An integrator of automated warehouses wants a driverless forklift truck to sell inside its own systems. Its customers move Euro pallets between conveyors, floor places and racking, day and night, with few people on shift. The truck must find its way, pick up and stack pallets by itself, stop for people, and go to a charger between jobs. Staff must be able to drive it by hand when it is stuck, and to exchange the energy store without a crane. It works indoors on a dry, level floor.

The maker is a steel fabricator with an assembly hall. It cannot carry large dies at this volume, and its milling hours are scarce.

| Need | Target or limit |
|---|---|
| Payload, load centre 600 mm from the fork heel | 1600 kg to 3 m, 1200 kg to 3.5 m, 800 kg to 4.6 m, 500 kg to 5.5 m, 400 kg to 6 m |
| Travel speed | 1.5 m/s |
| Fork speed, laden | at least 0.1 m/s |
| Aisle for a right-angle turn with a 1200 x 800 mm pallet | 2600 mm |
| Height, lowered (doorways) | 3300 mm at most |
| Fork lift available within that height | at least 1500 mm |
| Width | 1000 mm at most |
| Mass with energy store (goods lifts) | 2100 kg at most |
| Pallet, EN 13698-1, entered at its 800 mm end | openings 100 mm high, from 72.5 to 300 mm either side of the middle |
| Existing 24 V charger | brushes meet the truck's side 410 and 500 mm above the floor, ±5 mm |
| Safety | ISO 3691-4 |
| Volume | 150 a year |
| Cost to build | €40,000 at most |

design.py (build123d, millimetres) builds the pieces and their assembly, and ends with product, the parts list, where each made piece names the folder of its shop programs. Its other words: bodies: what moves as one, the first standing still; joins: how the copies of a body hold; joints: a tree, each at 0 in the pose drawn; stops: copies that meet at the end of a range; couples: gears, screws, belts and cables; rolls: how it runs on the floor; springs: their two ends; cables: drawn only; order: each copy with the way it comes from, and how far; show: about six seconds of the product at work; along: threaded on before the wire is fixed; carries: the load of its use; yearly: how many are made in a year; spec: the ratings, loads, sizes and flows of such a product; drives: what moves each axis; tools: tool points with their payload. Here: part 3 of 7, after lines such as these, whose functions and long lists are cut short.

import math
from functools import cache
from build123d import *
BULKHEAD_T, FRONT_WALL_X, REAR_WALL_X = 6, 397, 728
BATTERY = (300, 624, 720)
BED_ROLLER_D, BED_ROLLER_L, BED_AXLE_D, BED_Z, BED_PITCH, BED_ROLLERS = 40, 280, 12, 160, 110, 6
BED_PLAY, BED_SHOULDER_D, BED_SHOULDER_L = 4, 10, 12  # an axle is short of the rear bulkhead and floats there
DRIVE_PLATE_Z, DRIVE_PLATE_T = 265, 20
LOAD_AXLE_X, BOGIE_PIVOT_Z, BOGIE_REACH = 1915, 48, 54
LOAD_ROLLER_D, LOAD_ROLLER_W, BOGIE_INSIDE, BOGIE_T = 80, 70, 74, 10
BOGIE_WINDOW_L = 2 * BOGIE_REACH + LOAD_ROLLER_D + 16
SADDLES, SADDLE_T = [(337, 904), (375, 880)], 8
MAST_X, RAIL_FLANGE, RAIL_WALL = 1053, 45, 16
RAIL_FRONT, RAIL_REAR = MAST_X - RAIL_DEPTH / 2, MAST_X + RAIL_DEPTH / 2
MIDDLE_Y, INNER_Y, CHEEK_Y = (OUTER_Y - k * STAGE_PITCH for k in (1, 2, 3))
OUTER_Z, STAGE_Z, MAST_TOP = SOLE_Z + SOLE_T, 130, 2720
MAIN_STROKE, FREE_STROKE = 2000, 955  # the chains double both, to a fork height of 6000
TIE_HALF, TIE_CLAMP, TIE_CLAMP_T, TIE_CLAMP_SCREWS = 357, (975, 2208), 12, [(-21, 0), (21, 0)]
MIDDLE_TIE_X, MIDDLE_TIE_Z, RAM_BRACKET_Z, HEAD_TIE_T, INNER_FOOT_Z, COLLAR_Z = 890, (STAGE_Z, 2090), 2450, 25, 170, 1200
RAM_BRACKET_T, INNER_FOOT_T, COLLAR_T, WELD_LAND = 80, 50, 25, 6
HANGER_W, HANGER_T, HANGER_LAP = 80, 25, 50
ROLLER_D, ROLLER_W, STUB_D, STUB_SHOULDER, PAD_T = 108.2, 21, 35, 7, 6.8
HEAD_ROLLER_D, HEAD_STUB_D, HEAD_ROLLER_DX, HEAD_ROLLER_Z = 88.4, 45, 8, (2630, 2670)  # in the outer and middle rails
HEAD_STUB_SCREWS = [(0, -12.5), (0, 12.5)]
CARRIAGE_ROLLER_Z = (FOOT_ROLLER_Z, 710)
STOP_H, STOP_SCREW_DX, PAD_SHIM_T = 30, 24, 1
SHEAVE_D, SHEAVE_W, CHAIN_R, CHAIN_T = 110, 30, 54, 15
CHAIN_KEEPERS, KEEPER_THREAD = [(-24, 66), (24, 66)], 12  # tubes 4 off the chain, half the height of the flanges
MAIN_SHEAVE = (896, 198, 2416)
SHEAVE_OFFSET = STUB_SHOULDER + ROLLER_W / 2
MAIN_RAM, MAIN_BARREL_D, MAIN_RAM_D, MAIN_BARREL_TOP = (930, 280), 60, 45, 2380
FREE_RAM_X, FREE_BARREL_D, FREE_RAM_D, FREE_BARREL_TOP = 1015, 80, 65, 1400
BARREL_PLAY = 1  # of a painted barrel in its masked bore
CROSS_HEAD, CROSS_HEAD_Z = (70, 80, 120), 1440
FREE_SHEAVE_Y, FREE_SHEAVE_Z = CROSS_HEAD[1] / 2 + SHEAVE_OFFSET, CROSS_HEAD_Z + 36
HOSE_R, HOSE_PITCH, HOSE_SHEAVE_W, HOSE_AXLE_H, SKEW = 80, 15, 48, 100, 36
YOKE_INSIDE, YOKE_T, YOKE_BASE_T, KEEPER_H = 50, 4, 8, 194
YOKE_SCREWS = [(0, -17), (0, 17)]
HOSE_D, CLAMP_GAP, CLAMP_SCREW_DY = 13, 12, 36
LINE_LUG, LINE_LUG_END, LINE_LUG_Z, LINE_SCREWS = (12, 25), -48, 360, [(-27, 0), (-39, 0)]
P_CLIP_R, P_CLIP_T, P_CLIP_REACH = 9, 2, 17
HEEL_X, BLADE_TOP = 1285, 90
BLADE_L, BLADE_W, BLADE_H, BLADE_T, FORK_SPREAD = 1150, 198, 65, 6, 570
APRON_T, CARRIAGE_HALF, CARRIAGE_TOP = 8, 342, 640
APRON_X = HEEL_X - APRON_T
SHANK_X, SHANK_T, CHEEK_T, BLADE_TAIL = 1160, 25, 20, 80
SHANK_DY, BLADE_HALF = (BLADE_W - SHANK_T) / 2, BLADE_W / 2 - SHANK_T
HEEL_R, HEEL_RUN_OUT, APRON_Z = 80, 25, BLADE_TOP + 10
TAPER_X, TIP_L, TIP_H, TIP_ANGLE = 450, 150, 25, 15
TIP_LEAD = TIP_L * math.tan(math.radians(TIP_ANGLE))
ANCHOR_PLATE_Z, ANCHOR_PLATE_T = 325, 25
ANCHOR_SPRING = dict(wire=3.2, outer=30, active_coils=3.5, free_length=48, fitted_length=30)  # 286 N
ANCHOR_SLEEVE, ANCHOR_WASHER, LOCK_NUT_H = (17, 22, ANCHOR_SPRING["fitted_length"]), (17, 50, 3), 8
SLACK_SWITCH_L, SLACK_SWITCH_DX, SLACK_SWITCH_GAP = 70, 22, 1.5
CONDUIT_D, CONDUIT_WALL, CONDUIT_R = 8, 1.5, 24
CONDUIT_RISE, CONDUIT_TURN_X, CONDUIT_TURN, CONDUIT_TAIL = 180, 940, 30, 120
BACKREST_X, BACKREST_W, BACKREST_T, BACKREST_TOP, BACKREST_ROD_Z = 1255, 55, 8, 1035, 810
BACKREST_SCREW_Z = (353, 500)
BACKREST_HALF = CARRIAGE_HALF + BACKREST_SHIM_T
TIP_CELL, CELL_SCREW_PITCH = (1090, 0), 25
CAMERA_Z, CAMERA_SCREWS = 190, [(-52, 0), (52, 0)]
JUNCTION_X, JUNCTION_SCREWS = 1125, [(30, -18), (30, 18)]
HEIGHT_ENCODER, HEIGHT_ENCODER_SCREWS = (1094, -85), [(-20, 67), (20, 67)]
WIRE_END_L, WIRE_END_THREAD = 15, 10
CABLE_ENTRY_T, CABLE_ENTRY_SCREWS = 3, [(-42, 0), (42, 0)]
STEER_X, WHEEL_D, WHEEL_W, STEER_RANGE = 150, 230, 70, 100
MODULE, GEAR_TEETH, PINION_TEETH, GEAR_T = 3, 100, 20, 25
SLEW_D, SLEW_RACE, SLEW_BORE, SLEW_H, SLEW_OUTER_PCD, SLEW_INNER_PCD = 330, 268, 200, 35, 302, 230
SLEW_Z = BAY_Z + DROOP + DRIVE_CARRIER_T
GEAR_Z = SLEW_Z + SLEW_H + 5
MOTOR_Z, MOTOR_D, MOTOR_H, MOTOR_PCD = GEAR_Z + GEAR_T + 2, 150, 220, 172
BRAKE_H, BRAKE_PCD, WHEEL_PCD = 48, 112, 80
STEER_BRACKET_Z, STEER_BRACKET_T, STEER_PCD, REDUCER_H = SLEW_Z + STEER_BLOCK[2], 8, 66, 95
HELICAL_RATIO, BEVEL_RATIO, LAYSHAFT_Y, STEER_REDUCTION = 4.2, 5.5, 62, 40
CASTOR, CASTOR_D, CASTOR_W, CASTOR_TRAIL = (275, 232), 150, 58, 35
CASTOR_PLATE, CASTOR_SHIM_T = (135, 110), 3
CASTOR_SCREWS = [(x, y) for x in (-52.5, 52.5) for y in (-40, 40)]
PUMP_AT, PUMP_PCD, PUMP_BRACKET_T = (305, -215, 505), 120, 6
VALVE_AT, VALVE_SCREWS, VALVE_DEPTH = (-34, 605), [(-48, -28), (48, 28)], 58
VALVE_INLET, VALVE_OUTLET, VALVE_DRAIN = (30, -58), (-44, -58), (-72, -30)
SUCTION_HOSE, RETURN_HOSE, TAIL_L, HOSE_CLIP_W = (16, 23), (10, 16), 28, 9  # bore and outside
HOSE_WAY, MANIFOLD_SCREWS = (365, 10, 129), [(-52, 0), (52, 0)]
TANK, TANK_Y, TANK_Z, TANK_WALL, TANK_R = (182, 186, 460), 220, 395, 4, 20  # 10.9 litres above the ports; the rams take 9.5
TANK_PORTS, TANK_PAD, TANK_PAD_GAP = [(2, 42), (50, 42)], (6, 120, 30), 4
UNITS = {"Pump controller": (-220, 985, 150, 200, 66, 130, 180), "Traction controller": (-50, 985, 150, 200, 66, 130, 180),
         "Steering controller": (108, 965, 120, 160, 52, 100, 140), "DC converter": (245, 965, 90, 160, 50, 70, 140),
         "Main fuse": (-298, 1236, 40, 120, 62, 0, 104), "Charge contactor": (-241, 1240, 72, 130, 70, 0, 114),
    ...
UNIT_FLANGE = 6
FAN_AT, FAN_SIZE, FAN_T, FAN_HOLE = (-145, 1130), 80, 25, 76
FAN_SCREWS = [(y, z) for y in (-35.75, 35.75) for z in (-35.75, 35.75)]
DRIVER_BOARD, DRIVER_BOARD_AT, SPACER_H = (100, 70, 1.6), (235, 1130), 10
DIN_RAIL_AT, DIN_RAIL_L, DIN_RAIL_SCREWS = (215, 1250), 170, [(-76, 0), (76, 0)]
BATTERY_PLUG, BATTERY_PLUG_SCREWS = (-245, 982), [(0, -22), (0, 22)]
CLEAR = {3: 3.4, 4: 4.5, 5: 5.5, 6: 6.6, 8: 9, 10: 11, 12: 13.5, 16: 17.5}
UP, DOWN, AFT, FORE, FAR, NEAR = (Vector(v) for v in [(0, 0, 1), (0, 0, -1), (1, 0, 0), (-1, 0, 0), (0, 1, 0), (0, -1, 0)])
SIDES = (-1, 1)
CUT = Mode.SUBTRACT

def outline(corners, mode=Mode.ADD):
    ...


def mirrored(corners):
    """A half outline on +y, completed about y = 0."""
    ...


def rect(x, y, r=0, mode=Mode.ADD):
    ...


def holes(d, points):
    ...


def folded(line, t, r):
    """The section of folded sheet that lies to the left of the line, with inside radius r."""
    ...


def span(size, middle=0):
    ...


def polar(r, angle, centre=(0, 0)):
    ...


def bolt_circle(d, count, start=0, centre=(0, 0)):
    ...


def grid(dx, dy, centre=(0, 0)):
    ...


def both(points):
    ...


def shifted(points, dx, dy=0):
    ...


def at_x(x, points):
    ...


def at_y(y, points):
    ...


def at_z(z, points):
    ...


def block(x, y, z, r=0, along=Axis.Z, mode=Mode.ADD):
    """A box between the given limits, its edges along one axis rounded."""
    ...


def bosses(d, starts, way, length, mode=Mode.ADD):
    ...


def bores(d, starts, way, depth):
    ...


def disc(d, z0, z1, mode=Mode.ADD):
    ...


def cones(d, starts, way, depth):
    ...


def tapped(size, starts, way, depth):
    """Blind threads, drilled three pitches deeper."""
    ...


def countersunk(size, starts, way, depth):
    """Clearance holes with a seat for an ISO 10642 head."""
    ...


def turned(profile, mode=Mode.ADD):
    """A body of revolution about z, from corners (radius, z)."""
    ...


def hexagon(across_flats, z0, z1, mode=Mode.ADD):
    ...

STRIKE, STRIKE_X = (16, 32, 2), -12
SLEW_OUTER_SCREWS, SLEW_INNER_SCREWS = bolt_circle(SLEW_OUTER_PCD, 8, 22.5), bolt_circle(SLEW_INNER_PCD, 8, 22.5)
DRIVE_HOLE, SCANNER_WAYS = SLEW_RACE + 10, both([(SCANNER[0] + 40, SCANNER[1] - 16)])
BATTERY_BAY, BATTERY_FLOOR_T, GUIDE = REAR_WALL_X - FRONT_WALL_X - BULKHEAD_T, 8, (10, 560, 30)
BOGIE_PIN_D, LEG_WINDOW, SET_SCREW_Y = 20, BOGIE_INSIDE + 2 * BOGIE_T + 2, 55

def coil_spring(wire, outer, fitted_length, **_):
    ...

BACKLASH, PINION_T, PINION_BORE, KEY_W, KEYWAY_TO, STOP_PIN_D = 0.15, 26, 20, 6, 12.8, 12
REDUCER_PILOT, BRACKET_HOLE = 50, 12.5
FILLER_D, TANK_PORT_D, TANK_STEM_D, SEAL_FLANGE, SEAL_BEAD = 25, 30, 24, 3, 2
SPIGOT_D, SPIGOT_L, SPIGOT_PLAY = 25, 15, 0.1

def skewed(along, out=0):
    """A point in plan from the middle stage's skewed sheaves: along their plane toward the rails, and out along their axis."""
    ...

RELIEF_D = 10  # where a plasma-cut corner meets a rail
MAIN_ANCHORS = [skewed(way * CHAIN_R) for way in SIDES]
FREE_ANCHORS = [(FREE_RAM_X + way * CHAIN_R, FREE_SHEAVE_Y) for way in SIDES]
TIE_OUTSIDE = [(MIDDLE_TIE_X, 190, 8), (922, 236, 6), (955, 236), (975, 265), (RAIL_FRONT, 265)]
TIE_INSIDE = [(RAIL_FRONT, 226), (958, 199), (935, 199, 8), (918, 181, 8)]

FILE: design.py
def make_middle_head():
    """The hose sheaves hang from it."""
    with BuildPart() as part:
        with BuildSketch():
            outline(mirrored([(850, 205, 15), (882, 246, 10), (955, 246)] + TIE_OUTSIDE[-2:] + TIE_INSIDE))
            holes(8, both([skewed(*p) for p in YOKE_SCREWS]))
        extrude(amount=HEAD_TIE_T)
    return part.part


def make_ram_bracket():
    """A main ram pushes under it, and a sheave hanger lies against its skewed edge.

    Its neck leaves a land all round on the rail's flange: a closed fillet takes the couple of ram and chain (70 MPa).
    """
    edge, out, (inner, outer) = HANGER_W / 2 + 10, SHEAVE_OFFSET + HANGER_T, span(RAIL_FLANGE - 2 * WELD_LAND, MIDDLE_Y - RAIL_FLANGE / 2)
    with BuildPart() as part:
        with BuildSketch():
            outline([(*skewed(-edge, out), 2), (*skewed(edge, out), 2), (RAIL_FRONT - 8, inner - 2, 6), (RAIL_FRONT, inner),
                     (RAIL_FRONT, outer), (RAIL_FRONT - 10, outer + 2, 6), (958, 308, 15), (906, 308, 20)])
            holes(CLEAR[12], [MAIN_RAM])
        extrude(amount=RAM_BRACKET_T)
    return part.part


def make_sheave_hanger():
    """Laps the ram bracket's edge, with a fillet on all four sides of the lap (30 MPa)."""
    half, top = HANGER_W / 2, RAM_BRACKET_Z + HANGER_LAP - MAIN_SHEAVE[2]
    with BuildPart() as part:
        with BuildSketch(Plane.XZ):
            outline([(-half, top), (-half, -half, 30), (half, -half, 30), (half, top)])
            holes(SPIGOT_D, [(0, 0)])
            holes(6, CHAIN_KEEPERS)
        extrude(amount=HANGER_T / 2, both=True)
    return part.part


INNER_GAP = INNER_Y - RAIL_FLANGE
# The inner stage's ties leave the carriage's cheeks and anchor plate a way past.
INNER_TIE_BACK = [(RAIL_FRONT + RAIL_WALL, INNER_GAP), (RAIL_FRONT + RAIL_WALL + 3, 140), (1038, 125, 10), (1038, 47), (1065, 18, 15)]


def make_inner_foot():
    """The free-lift cylinder stands on it, and all four chains are anchored in it"""
    with BuildPart() as part:
        with BuildSketch():
            outline(mirrored([(923, 172, 8), (932, 184, 6), (945, 184), (RAIL_FRONT, INNER_Y), (RAIL_FRONT, INNER_GAP)] + INNER_TIE_BACK))
            holes(CLEAR[16], both(MAIN_ANCHORS[1:] + FREE_ANCHORS[:1]))
            holes(CLEAR[12], [(FREE_RAM_X, 0)])
            holes(RELIEF_D, both([(RAIL_FRONT, INNER_GAP)]))
        extrude(amount=INNER_FOOT_T)
    return part.part


COLLAR_X = FREE_RAM_X + CLAMP_GAP / 2 - HOSE_R


def make_cylinder_collar():
    """Steadies the free-lift cylinder and carries a hose clamp; the chains pass beside its nose"""
    nose = CLAMP_SCREW_DY + 8
    with BuildPart() as part:
        with BuildSketch():
            outline(mirrored([(COLLAR_X, nose, 3), (RAIL_FRONT, nose, 8), (RAIL_FRONT, INNER_GAP)] + INNER_TIE_BACK))
            holes(FREE_BARREL_D + BARREL_PLAY, [(FREE_RAM_X, 0)])
        extrude(amount=COLLAR_T)
        tapped(6, at_x(COLLAR_X, grid(2 * CLAMP_SCREW_DY, 0, (0, COLLAR_T / 2))), AFT, 12)
    return part.part


INNER_BRIDGE = (15, 2 * INNER_GAP, 80)


def make_inner_bridge():
    with BuildPart() as part:
        Box(*INNER_BRIDGE)
    return part.part


STOP_BLOCK = (80, 20, STOP_H)


def make_stop_block():
    with BuildPart() as part:
        Box(*STOP_BLOCK)
        bores(10, at_y(-STOP_BLOCK[1] / 2, grid(2 * STOP_SCREW_DX, 0)), FAR, STOP_BLOCK[1])
    return part.part


# ================================================================ stubs, sheaves and cross head
STUB_L, SHOULDER_D, STUB_THREAD = STUB_SHOULDER + ROLLER_W, 48, 16
PAD_D, PAD_SCREW, PAD_WEAR = 50, 6, 1.5
PAD_SINK_D = 2.24 * PAD_SCREW + 2 * PAD_WEAR
BEARING_D, BEARING_RACE, HEAD_SHOULDER_D, HEAD_RACE = 80, 52, 56, 62


def make_roller_stub():
    """A 5 mm fillet all round its shoulder, under the bearing, carries it (47 MPa at most); the spigot only places it"""
    spigot, shoulder, seat = (SPIGOT_D - SPIGOT_PLAY) / 2, SHOULDER_D / 2, STUB_D / 2
    with BuildPart() as part:
        turned([(0, -SPIGOT_L), (spigot - 1, -SPIGOT_L), (spigot, 1 - SPIGOT_L), (spigot, 0), (shoulder, 0), (shoulder, STUB_SHOULDER),
                (seat, STUB_SHOULDER), (seat, STUB_L - 1), (seat - 1, STUB_L), (0, STUB_L)])
        tapped(PAD_SCREW, [(0, 0, STUB_L)], DOWN, STUB_THREAD)
    return part.part


def make_head_stub():
    """Drops into the rail with its roller once the next stage is in, and keeps that stage captive"""
    shoulder, seat = HEAD_SHOULDER_D / 2, HEAD_STUB_D / 2
    with BuildPart() as part:
        turned([(0, 0), (shoulder, 0), (shoulder, STUB_SHOULDER), (seat, STUB_SHOULDER), (seat, STUB_L - 1), (seat - 1, STUB_L),
                (0, STUB_L)])
        tapped(PAD_SCREW, [(0, 0, STUB_L)], DOWN, STUB_THREAD)
        bores(10, at_z(0, shifted(HEAD_STUB_SCREWS, -HEAD_ROLLER_DX)), UP, STUB_L)
    return part.part


def make_thrust_pad():
    """Keeps a bearing on its stub. On a mast roller a shim is picked to set it 0.2 off the next rail's web"""
    with BuildPart() as part:
        disc(PAD_D, 0, PAD_T)
        chamfer(part.edges().sort_by(Axis.Z)[-1], 1)
        disc(CLEAR[PAD_SCREW], 0, PAD_T, CUT)
        cones(PAD_SINK_D, [(0, 0, PAD_T)], DOWN, PAD_SINK_D / 2)  # the screw's head lies under the depth that may wear
    return part.part


SHEAVE_GROOVE_W, SHEAVE_LIP_D, SHEAVE_TREAD_D, SHEAVE_SEAT_D = 22, 72, 2 * CHAIN_R - CHAIN_T, BEARING_D - 0.04  # the seat is P7


def make_chain_sheave():
    half, rim, tread, groove, seat = SHEAVE_W / 2, SHEAVE_D / 2, SHEAVE_TREAD_D / 2, SHEAVE_GROOVE_W / 2, SHEAVE_SEAT_D / 2
    with BuildPart() as part:
        turned([(SHEAVE_LIP_D / 2, -half), (rim - 1, -half), (rim, 1 - half), (rim, -groove), (tread, -groove), (tread, groove),
                (rim, groove), (rim, half - 1), (rim - 1, half),
                (seat + 1, half), (seat, half - 1), (seat, -ROLLER_W / 2), (SHEAVE_LIP_D / 2, -ROLLER_W / 2)])
    return part.part


RAM_SPIGOT_D, RAM_SPIGOT_L, HEAD_SCREW_SINK, YOKE_THREAD = 40, 16, 24, 16


def make_cross_head():
    length, width, height = CROSS_HEAD
    with BuildPart() as part:
        block(span(length), span(width), (0, height))
        disc(RAM_SPIGOT_D, 0, RAM_SPIGOT_L, CUT)
        disc(CLEAR[12], 0, height, CUT)
        disc(20, height - HEAD_SCREW_SINK, height, CUT)
        for side in SIDES:
            bores(SPIGOT_D, [(0, side * width / 2, FREE_SHEAVE_Z - CROSS_HEAD_Z)], NEAR * side, SPIGOT_L + 1)
            tapped(6, at_y(side * width / 2, shifted(CHAIN_KEEPERS, 0, FREE_SHEAVE_Z - CROSS_HEAD_Z)), NEAR * side, KEEPER_THREAD)
        tapped(8, at_z(height, YOKE_SCREWS), DOWN, YOKE_THREAD)
    return part.part


HOSE_SHEAVE_D, HOSE_GROOVE_D, SLEEVE_D, YOKE_L = 172, 2 * HOSE_R - HOSE_D, 20, 70
SLEEVE_BORE, SLEEVE_PLAY, HOSE_GROOVE_W = 10.5, 0.15, HOSE_D + 0.4


def make_hose_sheave():
    """Three lines run in its grooves, which are square"""
    with BuildPart() as part:
        disc(HOSE_SHEAVE_D, -HOSE_SHEAVE_W / 2, HOSE_SHEAVE_W / 2)
        disc(SLEEVE_D, -HOSE_SHEAVE_W / 2, HOSE_SHEAVE_W / 2, CUT)
        chamfer(part.edges().filter_by(GeomType.CIRCLE), 0.5)
        for groove in (-1, 0, 1):
            low, high = span(HOSE_GROOVE_W, groove * HOSE_PITCH)
            turned([(HOSE_GROOVE_D / 2, low), (HOSE_SHEAVE_D, low), (HOSE_SHEAVE_D, high), (HOSE_GROOVE_D / 2, high)], CUT)
    return part.part

def make_sheave_sleeve():
    """The hose sheave runs on it"""
    with BuildPart() as part:
        disc(SLEEVE_D - SLEEVE_PLAY, -YOKE_INSIDE / 2, YOKE_INSIDE / 2)
        chamfer(part.edges().filter_by(GeomType.CIRCLE), 0.5)
        disc(SLEEVE_BORE, -YOKE_INSIDE / 2, YOKE_INSIDE / 2, CUT)
    return part.part


def make_yoke_base():
    """Two cheeks are welded to it to carry a hose sheave"""
    with BuildPart() as part:
        with BuildSketch():
            Rectangle(YOKE_L, YOKE_INSIDE)
            holes(CLEAR[8], YOKE_SCREWS)
        extrude(amount=YOKE_BASE_T)
    return part.part


def yoke_cheek(height, keeper=()):
    with BuildPart() as part:
        with BuildSketch(Plane.XZ):
            outline([(-YOKE_L / 2, 0), (YOKE_L / 2, 0), (YOKE_L / 2, 20), (14, height, 10), (-14, height, 10), (-YOKE_L / 2, 20)])
            holes(SLEEVE_BORE, [(0, HOSE_AXLE_H)])
            for z in keeper:
                holes(CLEAR[6], [(0, z)])
        extrude(amount=YOKE_T / 2, both=True)
    return part.part


def make_yoke_cheek():
    return yoke_cheek(HOSE_AXLE_H + 18)


def make_keeper_cheek():
    return yoke_cheek(KEEPER_H + 10, [KEEPER_H])


CLAMP_T = 2


def make_hose_clamp():
    t, end, rise = CLAMP_T, CLAMP_SCREW_DY + 9, CLAMP_GAP
    with BuildPart() as part:
        with BuildSketch():
            folded([(0, -end), (0, -23), (-rise, -23), (-rise, 23), (0, 23), (0, end)], t, t)
        extrude(amount=23, both=True)
        bores(7, at_x(0, grid(2 * CLAMP_SCREW_DY, 0)), FORE, t)
    return part.part


def line_lug_root(x):
    """Where the lug's mitre meets the edge of the inner rail's flange."""
    return (INNER_GAP - skewed(HOSE_R + CLAMP_GAP / 2 + x)[1]) / math.cos(math.radians(SKEW))


def make_line_lug():
    """Anchors the lines that come down from a hose sheave on the inner stage"""
    t, height = LINE_LUG
    with BuildPart() as part:
        with BuildSketch():
            outline([(0, LINE_LUG_END), (t, LINE_LUG_END), (t, line_lug_root(t)), (0, line_lug_root(0))])
        extrude(amount=height / 2, both=True)
        bores(6, at_x(0, LINE_SCREWS), AFT, t)
    return part.part


LINE_CLIP_T = 5


def make_line_clip():
    """Stands on two spacers and squeezes the lines against their lug"""
    with BuildPart() as part:
        with BuildSketch(Plane.YZ):
            rect((LINE_LUG_END, 26), span(LINE_LUG[1]), 4)
            holes(CLEAR[6], LINE_SCREWS)
        extrude(amount=-LINE_CLIP_T)
    return part.part


# ================================================================ carriage and forks
TOP_BEAM_X, TOP_BEAM_T, END_PLATE_T, LOW_BEAM, LOW_BEAM_Z = 1150, 12, 12, (25, 580, 70), 125
TOP_BEAM_Z = CARRIAGE_TOP - TOP_BEAM_T
CHEEK_WINDOWS = [((50, 185), (380, 590)), ((65, 185), (228, 300))]


def make_carriage_cheek():
    (low, top), beam_x, beam_z = CARRIAGE_ROLLER_Z, SHANK_X - LOW_BEAM[0] - MAST_X, LOW_BEAM_Z + LOW_BEAM[2]
    with BuildPart() as part:
        with BuildSketch(Plane.XZ):
            outline([(-45, low - 42, 25), (beam_x, low - 42), (beam_x, beam_z), (APRON_X - MAST_X, beam_z), (APRON_X - MAST_X, TOP_BEAM_Z),
                     (TOP_BEAM_X - MAST_X - 10, TOP_BEAM_Z), (45, top - 10), (45, top + 42, 25), (-45, top + 42, 25)])
            for x, z in CHEEK_WINDOWS:
                rect(x, z, 30, CUT)
            holes(SPIGOT_D, [(0, z) for z in CARRIAGE_ROLLER_Z])
        extrude(amount=CHEEK_T / 2, both=True)
    return part.part


def make_carriage_apron():
    with BuildPart() as part:
        with BuildSketch(Plane.YZ):
            rect(span(2 * CARRIAGE_HALF), (APRON_Z, CARRIAGE_TOP), 6)
            rect(span(76), span(46, CAMERA_Z), 6, CUT)
            rect(span(160), (360, 570), 25, CUT)
        extrude(amount=APRON_T)
        countersunk(6, at_x(APRON_T, shifted(CAMERA_SCREWS, 0, CAMERA_Z)), FORE, APRON_T)
    return part.part


def make_carriage_top_beam():
    with BuildPart() as part:
        with BuildSketch():
            outline(mirrored([(TOP_BEAM_X - APRON_X, CARRIAGE_HALF - END_PLATE_T, 15), (0, CARRIAGE_HALF - END_PLATE_T)]))
        extrude(amount=TOP_BEAM_T)
    return part.part


def make_carriage_low_beam():
    """The load presses the forks' heels against it. They aren't welded to it, so that no seam crosses their most stressed section."""
    with BuildPart() as part:
        Box(*LOW_BEAM)
    return part.part


def make_carriage_end_plate():
    with BuildPart() as part:
        with BuildSketch(Plane.XZ):
            outline([(-60, BACKREST_SCREW_Z[0] - 45, 15), (0, BACKREST_SCREW_Z[0] - 45), (0, CARRIAGE_TOP), (-100, CARRIAGE_TOP)])
            holes(10, [(BACKREST_X - APRON_X, z) for z in BACKREST_SCREW_Z])
        extrude(amount=END_PLATE_T / 2, both=True)
    return part.part


SLACK_SWITCHES, ANCHOR_SPRING_Z = both(shifted(FREE_ANCHORS[1:], SLACK_SWITCH_DX)), ANCHOR_PLATE_Z - ANCHOR_SLEEVE[2]


def make_anchor_spring():
    """The empty forks pull each of their anchors home with 950 N. A slack chain lets the spring push the anchor's washer away from
    its switch
    """
    return coil_spring(**ANCHOR_SPRING)


def make_anchor_plate():
    with BuildPart() as part:
        with BuildSketch():
            outline(mirrored([(1071, 20), (1045, 48), (1045, CHEEK_Y - CHEEK_T), (JUNCTION_X + 50, CHEEK_Y - CHEEK_T)]))
            holes(CLEAR[16], both(FREE_ANCHORS[1:]))
            holes(12, SLACK_SWITCHES)
            holes(6, shifted(JUNCTION_SCREWS, JUNCTION_X) + [HEIGHT_ENCODER])
        extrude(amount=ANCHOR_PLATE_T)
    return part.part


def make_fork_shank(heel_r=HEEL_R):
    """A side wall of a fork, in one piece with its upright. The heel's radius is ground smooth; it lies behind the apron, clear of
    any cross weld, and bears 145 MPa with the rated load.
    """
    back, low, top, end = SHANK_X - HEEL_X, BLADE_TOP - BLADE_H, BLADE_TOP, BLADE_L - TIP_L
    corner = HEEL_RUN_OUT - HEEL_R / math.tan(math.radians(45 / 2))
    with BuildPart() as part:
        with BuildSketch(Plane.XZ):
            outline([(back, low, 25), (TAPER_X, low, 500), (end, top - TIP_H), (end, top), (corner, top, heel_r),
                     (-APRON_T, top - APRON_T - corner), (-APRON_T, TOP_BEAM_Z), (-35, TOP_BEAM_Z), (back, 200)])
        extrude(amount=SHANK_T / 2, both=True)
    return part.part


def make_fork_blade():
    """The fork's top, welded flush between its shanks. The fork enters the 100 high openings of an EN 13698-1 pallet."""
    with BuildPart() as part:
        with BuildSketch():
            outline(mirrored([(-BLADE_TAIL, BLADE_HALF), (BLADE_L - TIP_L, BLADE_HALF), (BLADE_L, BLADE_HALF - TIP_LEAD)]))
            rect(span(BOGIE_WINDOW_L, LOAD_AXLE_X - HEEL_X), span(LEG_WINDOW), 20, CUT)
            holes(3, grid(CELL_SCREW_PITCH, 0, TIP_CELL))
        extrude(amount=-BLADE_T)
    return part.part


def conduit_way(side):
    x, y, z = -BLADE_TAIL - CONDUIT_R, side * (CONDUIT_D / 2 - BLADE_HALF), -BLADE_T - CONDUIT_D / 2
    return [(x, y, z + CONDUIT_RISE), *at_z(z, [(x, y), (CONDUIT_TURN_X, y), polar(CONDUIT_TAIL, side * CONDUIT_TURN, (CONDUIT_TURN_X, y))])]


def conduit(side):
    """Takes a photocell's lead past the leg, 8 clear of it. The lead's plug is fitted after it is drawn in"""
    with BuildPart() as part:
        with BuildLine() as way:
            FilletPolyline(*conduit_way(side), radius=CONDUIT_R)
        with BuildSketch(Plane(conduit_way(side)[0])):
            Circle(CONDUIT_D / 2)
            Circle(CONDUIT_D / 2 - CONDUIT_WALL, mode=CUT)
        sweep(path=way.wire())
    return part.part


def make_near_conduit():
    return conduit(-1)


def make_far_conduit():
    return conduit(1)


def make_conduit_bush():
    bore = CONDUIT_D - 2 * CONDUIT_WALL
    with BuildPart() as part:
        disc(bore + 0.2, -6, 0)
        disc(CONDUIT_D - 0.5, 0, 2)
        disc(bore - 1.4, -6, 2, CUT)
    return part.part


def make_fork_tip():
    """Carries a shank's side on to the nose without a step, and leads the fork in past the pallet's blocks."""
    with BuildPart() as part:
        with BuildSketch():
            outline([(0, 0), (TIP_L, -TIP_LEAD), (TIP_L, SHANK_T - TIP_LEAD, 20), (0, SHANK_T)])
        extrude(amount=TIP_H / 2, both=True)
    return part.part


def make_backrest_hoop():
    half, foot = BACKREST_HALF + BACKREST_T, BACKREST_SCREW_Z[0] - 30
    with BuildPart() as part:
        with BuildSketch(Plane.YZ):
            folded([(half, foot), (half, BACKREST_TOP), (-half, BACKREST_TOP), (-half, foot)], BACKREST_T, 64)
        extrude(amount=BACKREST_W / 2, both=True)
        bores(11.5, [(0, -half, z) for z in BACKREST_SCREW_Z], FAR, 2 * half)
    return part.part


BACKREST_ROD_D = 14


def make_backrest_rod():
    with BuildPart() as part:
        disc(BACKREST_ROD_D, -BACKREST_HALF, BACKREST_HALF)
    return part.part


# ================================================================ bought: drive unit, about the steering axis and from the floor
AXLE_Z, STAGE_GEARS_Z, GEARBOX_FLANGE_Z = WHEEL_D / 2, (246, 266), SLEW_Z + 5
MOTOR_SCREWS, BRAKE_SCREWS, ENCODER_SCREWS = bolt_circle(MOTOR_PCD, 4, 45), bolt_circle(BRAKE_PCD, 3, 60), grid(0, 68)
WHEEL_SCREWS, WHEEL_WEB = bolt_circle(WHEEL_PCD, 5, 90), 15


def flatted(d, z0, z1, mode=Mode.ADD):
    """A shaft or bore with a driving flat."""
    shaft = Solid.make_cylinder(d / 2, z1 - z0, Plane.XY.offset(z0))
    add(shaft - Solid.make_box(d, d, z1 - z0, Plane((0.4 * d, -d / 2, z0))), mode=mode)


def make_gearbox_housing():
    with BuildPart() as part:
        disc(250, GEARBOX_FLANGE_Z - 20, GEARBOX_FLANGE_Z)
        disc(SLEW_BORE - 0.1, GEARBOX_FLANGE_Z, MOTOR_Z)
        block(span(124), (-45, 122), (238, GEARBOX_FLANGE_Z - 20), 55)
        block(span(96), (42, 104), (AXLE_Z, 238), 16)
        bosses(150, [(0, 42, AXLE_Z)], FAR, 62)
        bosses(110, [(0, 104, AXLE_Z)], FAR, 6)
        # Oil rooms of the helical and the bevel stage
        disc(40, STAGE_GEARS_Z[0] - 2, MOTOR_Z, CUT)
        disc(110, MOTOR_Z - 40, MOTOR_Z, CUT)
        bores(106, [(0, LAYSHAFT_Y, STAGE_GEARS_Z[0] - 2)], UP, 24)
        bores(25.1, [(0, LAYSHAFT_Y, AXLE_Z + 40)], UP, 125)
        bores(136, [(0, 48, AXLE_Z)], FAR, 44)
        bores(45.1, [(0, 42, AXLE_Z)], FAR, 60)
        bores(10, at_z(GEARBOX_FLANGE_Z, SLEW_INNER_SCREWS), DOWN, 20)
        bores(8, at_z(MOTOR_Z, MOTOR_SCREWS), DOWN, 18)
    return part.part


def make_gearbox_pinion():
    with BuildPart() as part:
        disc(23, *STAGE_GEARS_Z)
        disc(23, STAGE_GEARS_Z[1], 280)
        disc(39.9, 280, MOTOR_Z - 12)
        flatted(20, MOTOR_Z - 42, MOTOR_Z - 12, CUT)
    return part.part


def make_gearbox_layshaft():
    with BuildPart() as part:
        disc(25, AXLE_Z + 44, AXLE_Z + 164)
        disc(100, *STAGE_GEARS_Z)
    return part.part


def make_gearbox_output():
    with BuildPart() as part:
        bosses(45, [(0, 2, 0)], FAR, 99)
        bosses(110, [(0, WHEEL_WEB, 0)], FAR, 24)
        bosses(130, [(0, LAYSHAFT_Y + 13, 0)], FAR, 16)
        bores(10, at_y(WHEEL_WEB, WHEEL_SCREWS), FAR, 24)
    return part.part


def make_drive_wheel_hub():
    with BuildPart() as part:
        bosses(WHEEL_D - 44, [(0, -WHEEL_W / 2, 0)], FAR, WHEEL_W)
        bores(WHEEL_D - 66, [(0, 0, 0)], NEAR, WHEEL_W)
        bores(WHEEL_D - 66, [(0, WHEEL_WEB, 0)], FAR, WHEEL_W)
        bores(45.05, [(0, 0, 0)], FAR, WHEEL_WEB)
        bores(CLEAR[10], at_y(0, WHEEL_SCREWS), FAR, WHEEL_WEB)
    return part.part


def make_drive_tyre():
    with BuildPart() as part:
        bosses(WHEEL_D, [(0, -WHEEL_W / 2, 0)], FAR, WHEEL_W)
        fillet(part.edges().filter_by(GeomType.CIRCLE), 6)
        bores(WHEEL_D - 44, [(0, -WHEEL_W / 2, 0)], FAR, WHEEL_W)
    return part.part


SLEW_SCREW_SINK = 11


def make_slewing_outer_ring():
    with BuildPart() as part:
        disc(SLEW_D, 0, SLEW_H)
        disc(DRIVE_HOLE - 1, -4, 0)
        disc(SLEW_RACE + 0.2, -4, SLEW_H, CUT)
        bores(CLEAR[10], at_z(0, SLEW_OUTER_SCREWS), UP, SLEW_H)
        bores(18, at_z(SLEW_H, SLEW_OUTER_SCREWS), DOWN, SLEW_SCREW_SINK)
    return part.part


def make_slewing_inner_ring():
    with BuildPart() as part:
        disc(SLEW_RACE, 0, SLEW_H)
        disc(SLEW_BORE, 0, SLEW_H, CUT)
        bores(CLEAR[10], at_z(0, SLEW_INNER_SCREWS), UP, SLEW_H)
    return part.part


MOTOR_FLANGE = 12


def make_traction_motor_stator():
    with BuildPart() as part:
        disc(190, 0, MOTOR_FLANGE)
        disc(109.9, -4, 0)
        disc(MOTOR_D - 12, MOTOR_FLANGE, MOTOR_H)
        disc(MOTOR_D, MOTOR_H - 22, MOTOR_H)
        with Locations((0, 0, MOTOR_H / 2)), PolarLocations(MOTOR_D / 2 - 5, 18):
            Box(9, 5, MOTOR_H - 60)
        block((-108, -60), span(76), (MOTOR_H - 70, MOTOR_H - 10), 6)
        disc(81, 30, MOTOR_H - 30, CUT)
        disc(25.1, -4, MOTOR_H, CUT)
        bores(CLEAR[8], at_z(0, MOTOR_SCREWS), UP, MOTOR_FLANGE)
        bores(6, at_z(MOTOR_H, BRAKE_SCREWS), DOWN, 16)
    return part.part


def make_traction_motor_rotor():
    with BuildPart() as part:
        disc(80, 31, MOTOR_H - 31)
        disc(25, -12, MOTOR_H)
        flatted(20, -40, -12)
        flatted(20, MOTOR_H, MOTOR_H + BRAKE_H - 1)
    return part.part


def make_brake_body():
    with BuildPart() as part:
        disc(130, 0, BRAKE_H)
        disc(98, 6, 18, CUT)
        disc(30, 0, BRAKE_H, CUT)
        bores(CLEAR[6], at_z(0, BRAKE_SCREWS), UP, BRAKE_H)
        bores(4, at_z(BRAKE_H, ENCODER_SCREWS), DOWN, 10)
    return part.part


def make_brake_disc():
    with BuildPart() as part:
        disc(95, 6.2, 17.8)
        flatted(20, 0, 20, CUT)
    return part.part


def make_encoder():
    with BuildPart() as part:
        disc(80, 0, 4)
        disc(54, 4, 30)
        bores(CLEAR[4], at_z(0, ENCODER_SCREWS), UP, 4)
    return part.part


STEER_MOTOR_H, STEER_FLANGE, PINION_Z = 150, 8, GEAR_Z + GEAR_T - PINION_T
STEER_MOTOR_SCREWS = bolt_circle(104, 4, 45)
REDUCER_Z = STEER_BRACKET_Z + STEER_BRACKET_T
KEY_Z = (PINION_Z + 3 - REDUCER_Z, PINION_Z + 23 - REDUCER_Z)


def make_steering_reducer():
    with BuildPart() as part:
        disc(82, 0, REDUCER_H)
        block(span(90), span(90), (REDUCER_H - 12, REDUCER_H), 8)
        bores(5, at_z(REDUCER_H, STEER_MOTOR_SCREWS), DOWN, 12)
        disc(REDUCER_PILOT, -5, 0)
        disc(25.1, -5, 30, CUT)
        disc(56, 30, REDUCER_H, CUT)
        bores(6, at_z(0, bolt_circle(STEER_PCD, 4, 45)), UP, 16)
    return part.part


def make_steering_output_shaft():
    end = PINION_Z - REDUCER_Z
    with BuildPart() as part:
        disc(PINION_BORE, end + 0.5, end + PINION_T)
        disc(25, end + PINION_T, 31)
        disc(54, 31, 70)
        block((6.5, 11), span(KEY_W), KEY_Z, mode=CUT)
        disc(6, end, end + 18, CUT)
    return part.part


def make_steering_sun_gear():
    with BuildPart() as part:
        disc(24, 70.5, REDUCER_H - 1)
        disc(55.9, 76, 86)
        flatted(12, REDUCER_H - 21, REDUCER_H, CUT)
    return part.part


def make_pinion_key():
    with BuildPart() as part:
        block((6.5, 12.5), span(KEY_W), KEY_Z)
    return part.part


def make_steering_motor_stator():
    with BuildPart() as part:
        disc(88, 0, STEER_MOTOR_H)
        block(span(90), span(90), (0, STEER_FLANGE), 8)
        bores(CLEAR[5], at_z(0, STEER_MOTOR_SCREWS), UP, STEER_FLANGE)
        bores(4, at_z(STEER_MOTOR_H, ENCODER_SCREWS), DOWN, 10)
        disc(53, 12, STEER_MOTOR_H - 12, CUT)
        disc(12.1, 0, STEER_MOTOR_H, CUT)
    return part.part


def make_steering_motor_rotor():
    with BuildPart() as part:
        disc(52, 13, STEER_MOTOR_H - 13)
        disc(12, 0, STEER_MOTOR_H - 1)
        flatted(12, -20, 0)
    return part.part


# ================================================================ bought: wheels and bearings
CASTOR_PLATE_T, CASTOR_TOP = 8, DRIVE_PLATE_Z - CASTOR_SHIM_T


def make_castor_plate():
    with BuildPart() as part:
        block(*map(span, CASTOR_PLATE), (CASTOR_TOP - CASTOR_PLATE_T, CASTOR_TOP), 10)
        disc(92, 200, CASTOR_TOP - CASTOR_PLATE_T)
        disc(30, 180, 200)
        bores(CLEAR[10], at_z(CASTOR_TOP, CASTOR_SCREWS), DOWN, CASTOR_PLATE_T)
    return part.part


def make_castor_fork():
    axle, inside = CASTOR_D / 2, CASTOR_W / 2 + 1
    with BuildPart() as part:
        with BuildSketch(Plane.XZ):
            outline([(-42, 175), (CASTOR_TRAIL - 22, axle - 22, 18), (CASTOR_TRAIL + 24, axle - 22, 18), (44, 175)])
        extrude(amount=inside + 8, both=True)
        block(span(200), span(2 * inside), (0, 163), mode=CUT)
        disc(92, 175, 199.8)
        disc(30.1, 179.8, 200, CUT)
        bosses(20, [(CASTOR_TRAIL, -inside, axle)], FAR, 2 * inside)
    return part.part


def make_castor_wheel():
    with BuildPart() as part:
        bosses(CASTOR_D, [(0, -CASTOR_W / 2, 0)], FAR, CASTOR_W)
        fillet(part.edges().filter_by(GeomType.CIRCLE), 6)
        bores(20.1, [(0, -CASTOR_W / 2, 0)], FAR, CASTOR_W)
    return part.part


def ring(bore, outside, width):
    with BuildPart() as part:
        disc(outside, 0, width)
        disc(bore, 0, width, CUT)
    return part.part


def make_load_roller():
    half = LOAD_ROLLER_W / 2
    with BuildPart() as part:
        turned(mirrored([(20, half - 14), (46.99 / 2, half - 14), (46.99 / 2, half), (LOAD_ROLLER_D / 2, half, 3)]))
    return part.part


# ================================================================ bought: hydraulics
PORT_Z, CYLINDER_BASE, PISTON_H = 70, 100, 40


def barrel(outside, ram_d, length, stroke):
    """A displacement cylinder: the ram's guide stops on the base and under the gland. The G3/8 port faces -x."""
    with BuildPart() as part:
        disc(outside, 0, length)
        chamfer(part.edges().sort_by(Axis.Z)[0], 2)
        disc(outside + 6, length - 50, length)
        disc(outside - 10, CYLINDER_BASE, CYLINDER_BASE + PISTON_H + stroke, CUT)
        disc(ram_d + 0.1, CYLINDER_BASE, length, CUT)
        disc(8, PORT_Z - 6, CYLINDER_BASE, CUT)
        bores(6, [(-outside / 2, 0, PORT_Z)], AFT, outside / 2)
        block((-outside, 3 - outside / 2), span(outside), span(28, PORT_Z), mode=CUT)
        bores(16.66, [(3 - outside / 2, 0, PORT_Z)], AFT, 14)
    return part.part


def make_main_cylinder_barrel():
    with BuildPart() as part:
        add(barrel(MAIN_BARREL_D, MAIN_RAM_D, MAIN_BARREL_TOP - OUTER_Z, MAIN_STROKE))
        disc(12, 0, 24, CUT)
    return part.part


FREE_BARREL_Z = INNER_FOOT_Z + INNER_FOOT_T


def make_free_lift_barrel():
    with BuildPart() as part:
        add(barrel(FREE_BARREL_D, FREE_RAM_D, FREE_BARREL_TOP - FREE_BARREL_Z, FREE_STROKE))
        disc(12, 0, 24, CUT)
    return part.part


MAIN_RAM_TOP, FREE_RAM_TOP = RAM_BRACKET_Z - OUTER_Z, CROSS_HEAD_Z + RAM_SPIGOT_L - 1 - FREE_BARREL_Z


def make_main_cylinder_ram():
    with BuildPart() as part:
        disc(MAIN_BARREL_D - 10.1, CYLINDER_BASE, CYLINDER_BASE + PISTON_H)
        disc(MAIN_RAM_D, CYLINDER_BASE, MAIN_RAM_TOP)
        disc(12, MAIN_RAM_TOP - 24, MAIN_RAM_TOP, CUT)
    return part.part


def make_free_lift_ram():
    with BuildPart() as part:
        disc(FREE_BARREL_D - 10.1, CYLINDER_BASE, CYLINDER_BASE + PISTON_H)
        disc(FREE_RAM_D, CYLINDER_BASE, CROSS_HEAD_Z - FREE_BARREL_Z)
        disc(RAM_SPIGOT_D - 0.1, CYLINDER_BASE, FREE_RAM_TOP)
        disc(12, FREE_RAM_TOP - 24, FREE_RAM_TOP, CUT)
    return part.part


BURST_VALVE_L = 30


def make_burst_valve():
    with BuildPart() as part:
        disc(16.66, -11, 0)
        hexagon(22, 0, 16)
        disc(16, 16, BURST_VALVE_L)
        disc(6, -11, BURST_VALVE_L, CUT)
    return part.part


ANCHOR_HEAD, ANCHOR_SHANK, ADJUSTER_SHANK, ANCHOR_TAIL = 45, 75, 95, 30
ANCHOR_TRAVEL = ANCHOR_SHANK - LOCK_NUT_H - ANCHOR_WASHER[2] - ANCHOR_SLEEVE[2] - ANCHOR_PLATE_T
ANCHOR_PIN_D, ANCHOR_PIN_L, ANCHOR_PIN_Z = 4, 26, -23


def anchor_bolt(shank):
    """z = 0 is the face that its nut bears on. A pin through its tail keeps the nut from running off."""
    with BuildPart() as part:
        disc(16, -ANCHOR_TAIL, shank)
        block(span(20), span(26), (shank, shank + ANCHOR_HEAD), 6, Axis.Y)
        bosses(6, [(0, -15, shank + ANCHOR_HEAD - 10)], FAR, 30)
        bores(ANCHOR_PIN_D, [(-ANCHOR_PIN_L / 2, 0, ANCHOR_PIN_Z)], AFT, ANCHOR_PIN_L)
    return part.part


def make_chain_anchor():
    return anchor_bolt(ANCHOR_SHANK)


def make_chain_adjuster():
    """The fixed end of a free-lift chain. Its long thread sets the forks' height and takes up the chain's wear"""
    return anchor_bolt(ADJUSTER_SHANK)


PUMP_MOTOR_H, PUMP_PORTS, VALVE_PORTS_Z = 260, [(0, 44, -85), (0, 44, -42)], FRONT_WALL_X - HOSE_WAY[0]
G1_2 = dict(d=20.96, pitch=1.814)


def hose_tail(hose):
    """Its three barbs stretch the hose's bore by 1."""
    r, pitch = hose[0] / 2, TAIL_L / 4
    barbs = [corner for k in (1, 2, 3) for corner in ((r - 0.3, k * pitch), (r + 0.5, k * pitch))]
    with BuildPart() as part:
        turned([(r - 1.5, 0), (r - 0.3, 0), *barbs, (r - 0.3, TAIL_L), (r - 1.5, TAIL_L)])
    return part.part


def hose_clip(hose):
    r = hose[1] / 2
    with BuildPart() as part:
        disc(2 * r + 1.6, 0, HOSE_CLIP_W)
        block(span(14), (r - 1, r + 9), (0, HOSE_CLIP_W), 3, Axis.X)
        bosses(7, [(-7, r + 5, HOSE_CLIP_W / 2)], FORE, 6)
        disc(2 * r, 0, HOSE_CLIP_W, CUT)
    return part.part


def make_pump_motor():
    with BuildPart() as part:
        disc(140, 0, 24)
        disc(128, 24, PUMP_MOTOR_H - 50)
        disc(134, PUMP_MOTOR_H - 50, PUMP_MOTOR_H)
        bosses(12, at_z(PUMP_MOTOR_H, grid(0, 60)), UP, 16)
        bores(8, at_z(0, bolt_circle(PUMP_PCD, 4, 45)), UP, 18)
    return part.part


def make_gear_pump():
    with BuildPart() as part:
        disc(94, -16, 0)
        block(span(68), span(72), (-110, -16), 14)
        bosses(26, PUMP_PORTS, NEAR, 14)
        bores(G1_2["d"], PUMP_PORTS[:1], NEAR, 14)
    return part.part


def make_valve_block():
    """z stands off the bulkhead. Below: pressure and lift ports; beside: return elbow; on top: lowering solenoid, relief valve, pressure sensor."""
    with BuildPart() as part:
        block(span(120), span(80), (0, VALVE_DEPTH))
        bosses(22, at_z(VALVE_PORTS_Z, [VALVE_INLET, VALVE_OUTLET, VALVE_DRAIN]), FAR, 18)
        block(span(24, VALVE_DRAIN[0]), span(24), span(24, VALVE_PORTS_Z))
        add(Plane((*VALVE_DRAIN, VALVE_PORTS_Z), z_dir=NEAR) * hose_tail(RETURN_HOSE))
        bosses(38, [(-30, 40, VALVE_PORTS_Z)], FAR, 62)
        bosses(22, at_z(VALVE_PORTS_Z, [(8, 40), (40, 40)]), FAR, 42)
        bores(CLEAR[6], [(-y, z, 0) for y, z in VALVE_SCREWS], UP, VALVE_DEPTH)
    return part.part


MANIFOLD_DEPTH, MANIFOLD_L = 38, 124


def make_lift_manifold():
    with BuildPart() as part:
        block((0, MANIFOLD_DEPTH), span(MANIFOLD_L), span(44))
        bosses(22, [(0, 0, 0)], FORE, 24)
        bosses(22, [(MANIFOLD_DEPTH / 2 + 4, y, 22) for y in (-30, 0, 30)], UP, 18)
        bores(CLEAR[6], at_x(0, MANIFOLD_SCREWS), AFT, MANIFOLD_DEPTH)
    return part.part


def barbed(hole, length, grip):
    """A spigot whose barb snaps out behind a wall that is grip thick."""
    r, catch = hole / 2 - 0.1, -grip - 0.4
    turned([(0, -length), (r, -length), (r, catch - 4), (r + 0.6, catch), (r, catch), (r, 0), (0, 0)])


def make_tank_seal():
    """The fitting's stem squeezes its wall from 3.7 to 3.1."""
    bore, seat, inside = 11.4, TANK_PORT_D / 2 + 0.1, -TANK_WALL - 0.3
    with BuildPart() as part:
        turned([(bore, SEAL_FLANGE), (seat + 4, SEAL_FLANGE), (seat + 4, 0), (seat, 0), (seat, inside), (seat + 0.6, inside),
                (seat - 0.6, -TANK_WALL - SEAL_BEAD), (bore, -TANK_WALL - SEAL_BEAD)])
    return part.part


FITTING_HEAD = 8


def tank_fitting(hose):
    with BuildPart() as part:
        barbed(TANK_STEM_D, 70, SEAL_FLANGE + TANK_WALL + SEAL_BEAD)
        hexagon(32, 0, FITTING_HEAD)
        disc(hose[0] - 3, -70, FITTING_HEAD, CUT)
        add(Pos(0, 0, FITTING_HEAD) * hose_tail(hose))
    return part.part


def make_pump_fitting():
    with BuildPart() as part:
        disc(G1_2["d"], -12, 0)
        hexagon(27, 0, FITTING_HEAD)
        disc(SUCTION_HOSE[0] - 3, -12, FITTING_HEAD, CUT)
        add(Pos(0, 0, FITTING_HEAD) * hose_tail(SUCTION_HOSE))
    return part.part


def make_tank_pad():
    with BuildPart() as part:
        Box(*TANK_PAD)
    return part.part


def make_breather_cap():
    with BuildPart() as part:
        barbed(FILLER_D, 14, TANK_WALL)
        disc(48, 0, 28)
        fillet(part.edges().sort_by(Axis.Z)[-1], 6)
    return part.part


# ================================================================ bought: supply and controls
BATTERY_POSTS = [(-70, -190), (30, -190)]


def make_battery():
    length, width, height = BATTERY
    with BuildPart() as part:
        block(span(length), span(width), (0, height), 6)
        block(span(length - 10), span(width - 10), (height - 30, height), mode=CUT)
        with Locations((0, 0, height - 26)), GridLocations(140, 100, 2, 6):
            Box(134, 94, 8)
            Cylinder(14, 26)
        bosses(20, at_z(height - 24, BATTERY_POSTS), UP, 30)
        bores(18, at_y(-width / 2, grid(160, 0, (0, height - 16))), FAR, 5)
        bores(18, at_y(width / 2, grid(160, 0, (0, height - 16))), NEAR, 5)
    return part.part


BED_THREAD, BED_AXLE_ENDS = 15, (-BATTERY_BAY / 2, BATTERY_BAY / 2 - BED_PLAY)


def make_battery_roller_axle():
    with BuildPart() as part:
        disc(BED_AXLE_D, *BED_AXLE_ENDS)
        chamfer(part.edges().filter_by(GeomType.CIRCLE), 0.5)
        for way, end in zip(SIDES, BED_AXLE_ENDS):
            bores(8, [(0, 0, end)], DOWN * way, BED_THREAD)
    return part.part


def make_shoulder_screw():
    """Is tight on a battery roller's axle, and slides in the rear bulkhead."""
    with BuildPart() as part:
        disc(8, -13, 0)
        disc(BED_SHOULDER_D, 0, BED_SHOULDER_L)
        disc(16, BED_SHOULDER_L, BED_SHOULDER_L + 7)
        hexagon(5, BED_SHOULDER_L + 3, BED_SHOULDER_L + 7, CUT)
    return part.part


PLUG_DEPTH, HANDLE_SCREWS = 38, grid(0, 68, (-27, 0))


def make_battery_plug():
    with BuildPart() as part:
        block((-PLUG_DEPTH, 0), span(84), (-45, 75), 5, Axis.X)
        bores(CLEAR[6], at_x(0, BATTERY_PLUG_SCREWS), FORE, PLUG_DEPTH)
        bores(4, at_y(-42, HANDLE_SCREWS), FAR, 10)
    return part.part


def make_battery_plug_handle():
    with BuildPart() as part:
        block((-PLUG_DEPTH + 4, -PLUG_DEPTH + 18), (-76, -42), (-40, 40), 6, Axis.X)
        block((-PLUG_DEPTH, 0), (-66, -42), (-28, 28), mode=CUT)
        bores(CLEAR[4], at_y(-76, HANDLE_SCREWS), FAR, 34)
    return part.part


def unit_studs(name):
    """Power terminals of a unit on the panel, in its own frame."""
    _, _, width, height, *_ = UNITS[name]
    if "controller" in name:
        return grid(width / 2.5, 0, (0, height / 4)) + [(k * width / 4, -height / 4) for k in (-1, 0, 1)]
    return grid(width / 2.5, height / 2.5) if width > 60 else grid(0, min(height / 2.5, height - 60))


STUD_H = 10


def panel_unit(name):
    """A unit on the panel: flange, case, and the stud terminals and keyed signal socket that it has."""
    _, _, width, height, depth, across_pitch, up_pitch = UNITS[name]
    case = (width - 36, height) if width > height else (width, height - 36)
    with BuildPart() as part:
        block(span(width), span(height), (0, UNIT_FLANGE), 5)
        block(span(case[0] - 2), span(case[1] - 2), (UNIT_FLANGE, depth), 8)
        chamfer(part.edges().group_by(Axis.Z)[-1], 3)
        if name != "Sounder":
            bosses(14, at_z(depth, unit_studs(name)), UP, STUD_H)
        if "fuse" not in name:
            block(span(width / 3), span(18), (depth, depth + STUD_H), 2)
        bores(CLEAR[5], at_z(0, grid(across_pitch, up_pitch)), UP, UNIT_FLANGE)
    return part.part

def make_din_rail():
    with BuildPart() as part:
        with BuildSketch(Plane.YZ):
            folded([(-17.5, 6.5), (-13.5, 6.5), (-13.5, 0), (13.5, 0), (13.5, 6.5), (17.5, 6.5)], 1, 0.5)  # EN 60715, 35 x 7.5
        extrude(amount=DIN_RAIL_L / 2, both=True)
        bores(CLEAR[5], at_z(0, DIN_RAIL_SCREWS), UP, 1)
    return part.part


RAIL_MODULE_DEPTH = 90


def rail_module(width):
    with BuildPart() as part:
        block(span(width), span(96), (3, RAIL_MODULE_DEPTH), 6, Axis.X)
        block(span(width), span(35), (0, 7.5), mode=CUT)
    return part.part


def spacer(d, across_flats):
    with BuildPart() as part:
        hexagon(across_flats, 0, SPACER_H)
        disc(d, -6, 0)
        disc(d, SPACER_H - 7, SPACER_H, CUT)
    return part.part


def grommet(hole, length):
    with BuildPart() as part:
        disc(hole + 0.4, -length, 0)
        disc(hole + 8, 0, 3)
        disc(hole - 5.5, -length, 3, CUT)
    return part.part


FIN_SOCKET_L, FIN_SOCKET_THREAD = 18, 6


def make_fin_socket():
    """Its tail is plugged to the lamp board before the fin is bonded on; its keyed mouth stands out under the deck."""
    with BuildPart() as part:
        disc(12, 0, FIN_SOCKET_THREAD)
        hexagon(14, -5, 0)
        disc(13, -FIN_SOCKET_L, -5)
        flatted(9, -FIN_SOCKET_L, -8, CUT)
        disc(8, 1, FIN_SOCKET_THREAD, CUT)
    return part.part


def make_cable_clip():
    with BuildPart() as part:
        disc(2 * P_CLIP_R, -7.5, 7.5)
        block((P_CLIP_R - P_CLIP_T, P_CLIP_R), (-P_CLIP_REACH - 7, 0), span(15))
        disc(12, -7.5, 7.5, CUT)
        bores(6.4, [(P_CLIP_R, -P_CLIP_REACH, 0)], FORE, P_CLIP_T)
    return part.part


def make_cable_saddle():
    """A charging cable is tied to it, inside the near side plate."""
    with BuildPart() as part:
        block(span(16), span(24), (0, SADDLE_T), 3)
        disc(5, 0, SADDLE_T, CUT)
    return part.part


def make_tie_clamp():
    """Takes the lead of an optional floor-line lamp past the wrap tie."""
    with BuildPart() as part:
        block(span(60), span(22), (0, TIE_CLAMP_T), 4)
        bores(9, [(0, -11, 2)], FAR, 22)
        bores(CLEAR[6], at_z(0, TIE_CLAMP_SCREWS), UP, TIE_CLAMP_T)
    return part.part


def make_cable_entry():
    with BuildPart() as part:
        block(span(100), span(66), (0, CABLE_ENTRY_T), 6)
        disc(50, 0, CABLE_ENTRY_T, CUT)
        bores(CLEAR[4], at_z(0, CABLE_ENTRY_SCREWS), UP, CABLE_ENTRY_T)
    return part.part


def make_fan():
    with BuildPart() as part:
        block(span(FAN_SIZE), span(FAN_SIZE), (0, FAN_T), 4)
        disc(FAN_HOLE, 0, FAN_T, CUT)
        disc(34, 0, FAN_T)
        with Locations((0, 0, 1), (0, 0, FAN_T - 1)), GridLocations(8, 0, 8, 1):
            Box(2, FAN_SIZE, 2)
        bores(CLEAR[4], at_z(0, FAN_SCREWS), UP, FAN_T)
    return part.part


def make_hand_controller():
    with BuildPart() as part:
        block(span(90), span(190), (0, 50), 14)
        fillet(part.edges().group_by(Axis.Z)[-1], 6)
        bosses(30, [(0, -62, 50)], UP, 20)
        bosses(16, at_z(50, grid(40, 50, (0, 25))), UP, 5)
    return part.part


def make_hatch_catch():
    """The strike lies in its recess, so that the hatch cannot slide."""
    with BuildPart() as part:
        block((0, 22), span(38), (0, 12))
        block((-23, 0), span(38), (0.6, 12))
        block(span(STRIKE[0] + 1, STRIKE_X), span(STRIKE[1] + 1), (0, STRIKE[2]), mode=CUT)
    return part.part


def hatch_switch():
    """The switch, or its passive magnet. It stops the drives when the hatch in front of the steering gears is off."""
    with BuildPart() as part:
        block(span(36), span(26), (0, 13), 2)
    return part.part


def make_junction_box():
    with BuildPart() as part:
        block((-42, 42), span(60), (0, 30), 6)
        bores(CLEAR[6], at_z(0, JUNCTION_SCREWS), UP, 30)
    return part.part


HEIGHT_ENCODER_H = 150


def make_height_encoder():
    with BuildPart() as part:
        block(span(68), (-55, 77), (0, 5), 4)
        block(span(68), span(110), (5, HEIGHT_ENCODER_H - 25), 8)
        disc(12, HEIGHT_ENCODER_H - 25, HEIGHT_ENCODER_H)
        bores(CLEAR[6], at_z(0, HEIGHT_ENCODER_SCREWS), UP, 5)
    return part.part


def make_draw_wire_end():
    """The swivel at the end of the height encoder's wire; it is screwed into the anchor plate from below"""
    with BuildPart() as part:
        disc(6, -WIRE_END_THREAD, 0)
        hexagon(10, 0, 6)
        disc(8, 6, WIRE_END_L)
    return part.part


def make_pallet_camera():
    with BuildPart() as part:
        block((-55, 0), span(124), span(66), 8, Axis.X)
        block((0, 4), span(70), span(40), 6, Axis.X)
        bores(6, at_x(0, CAMERA_SCREWS), FORE, 12)
    return part.part


# ================================================================ bought: sensors, lamps and buttons
CELL_T = 11


def make_photocell():
    with BuildPart() as part:
        block(span(33), span(20), (0, CELL_T), 2)
        bores(CLEAR[3], at_z(0, grid(CELL_SCREW_PITCH, 0)), UP, CELL_T)
    return part.part
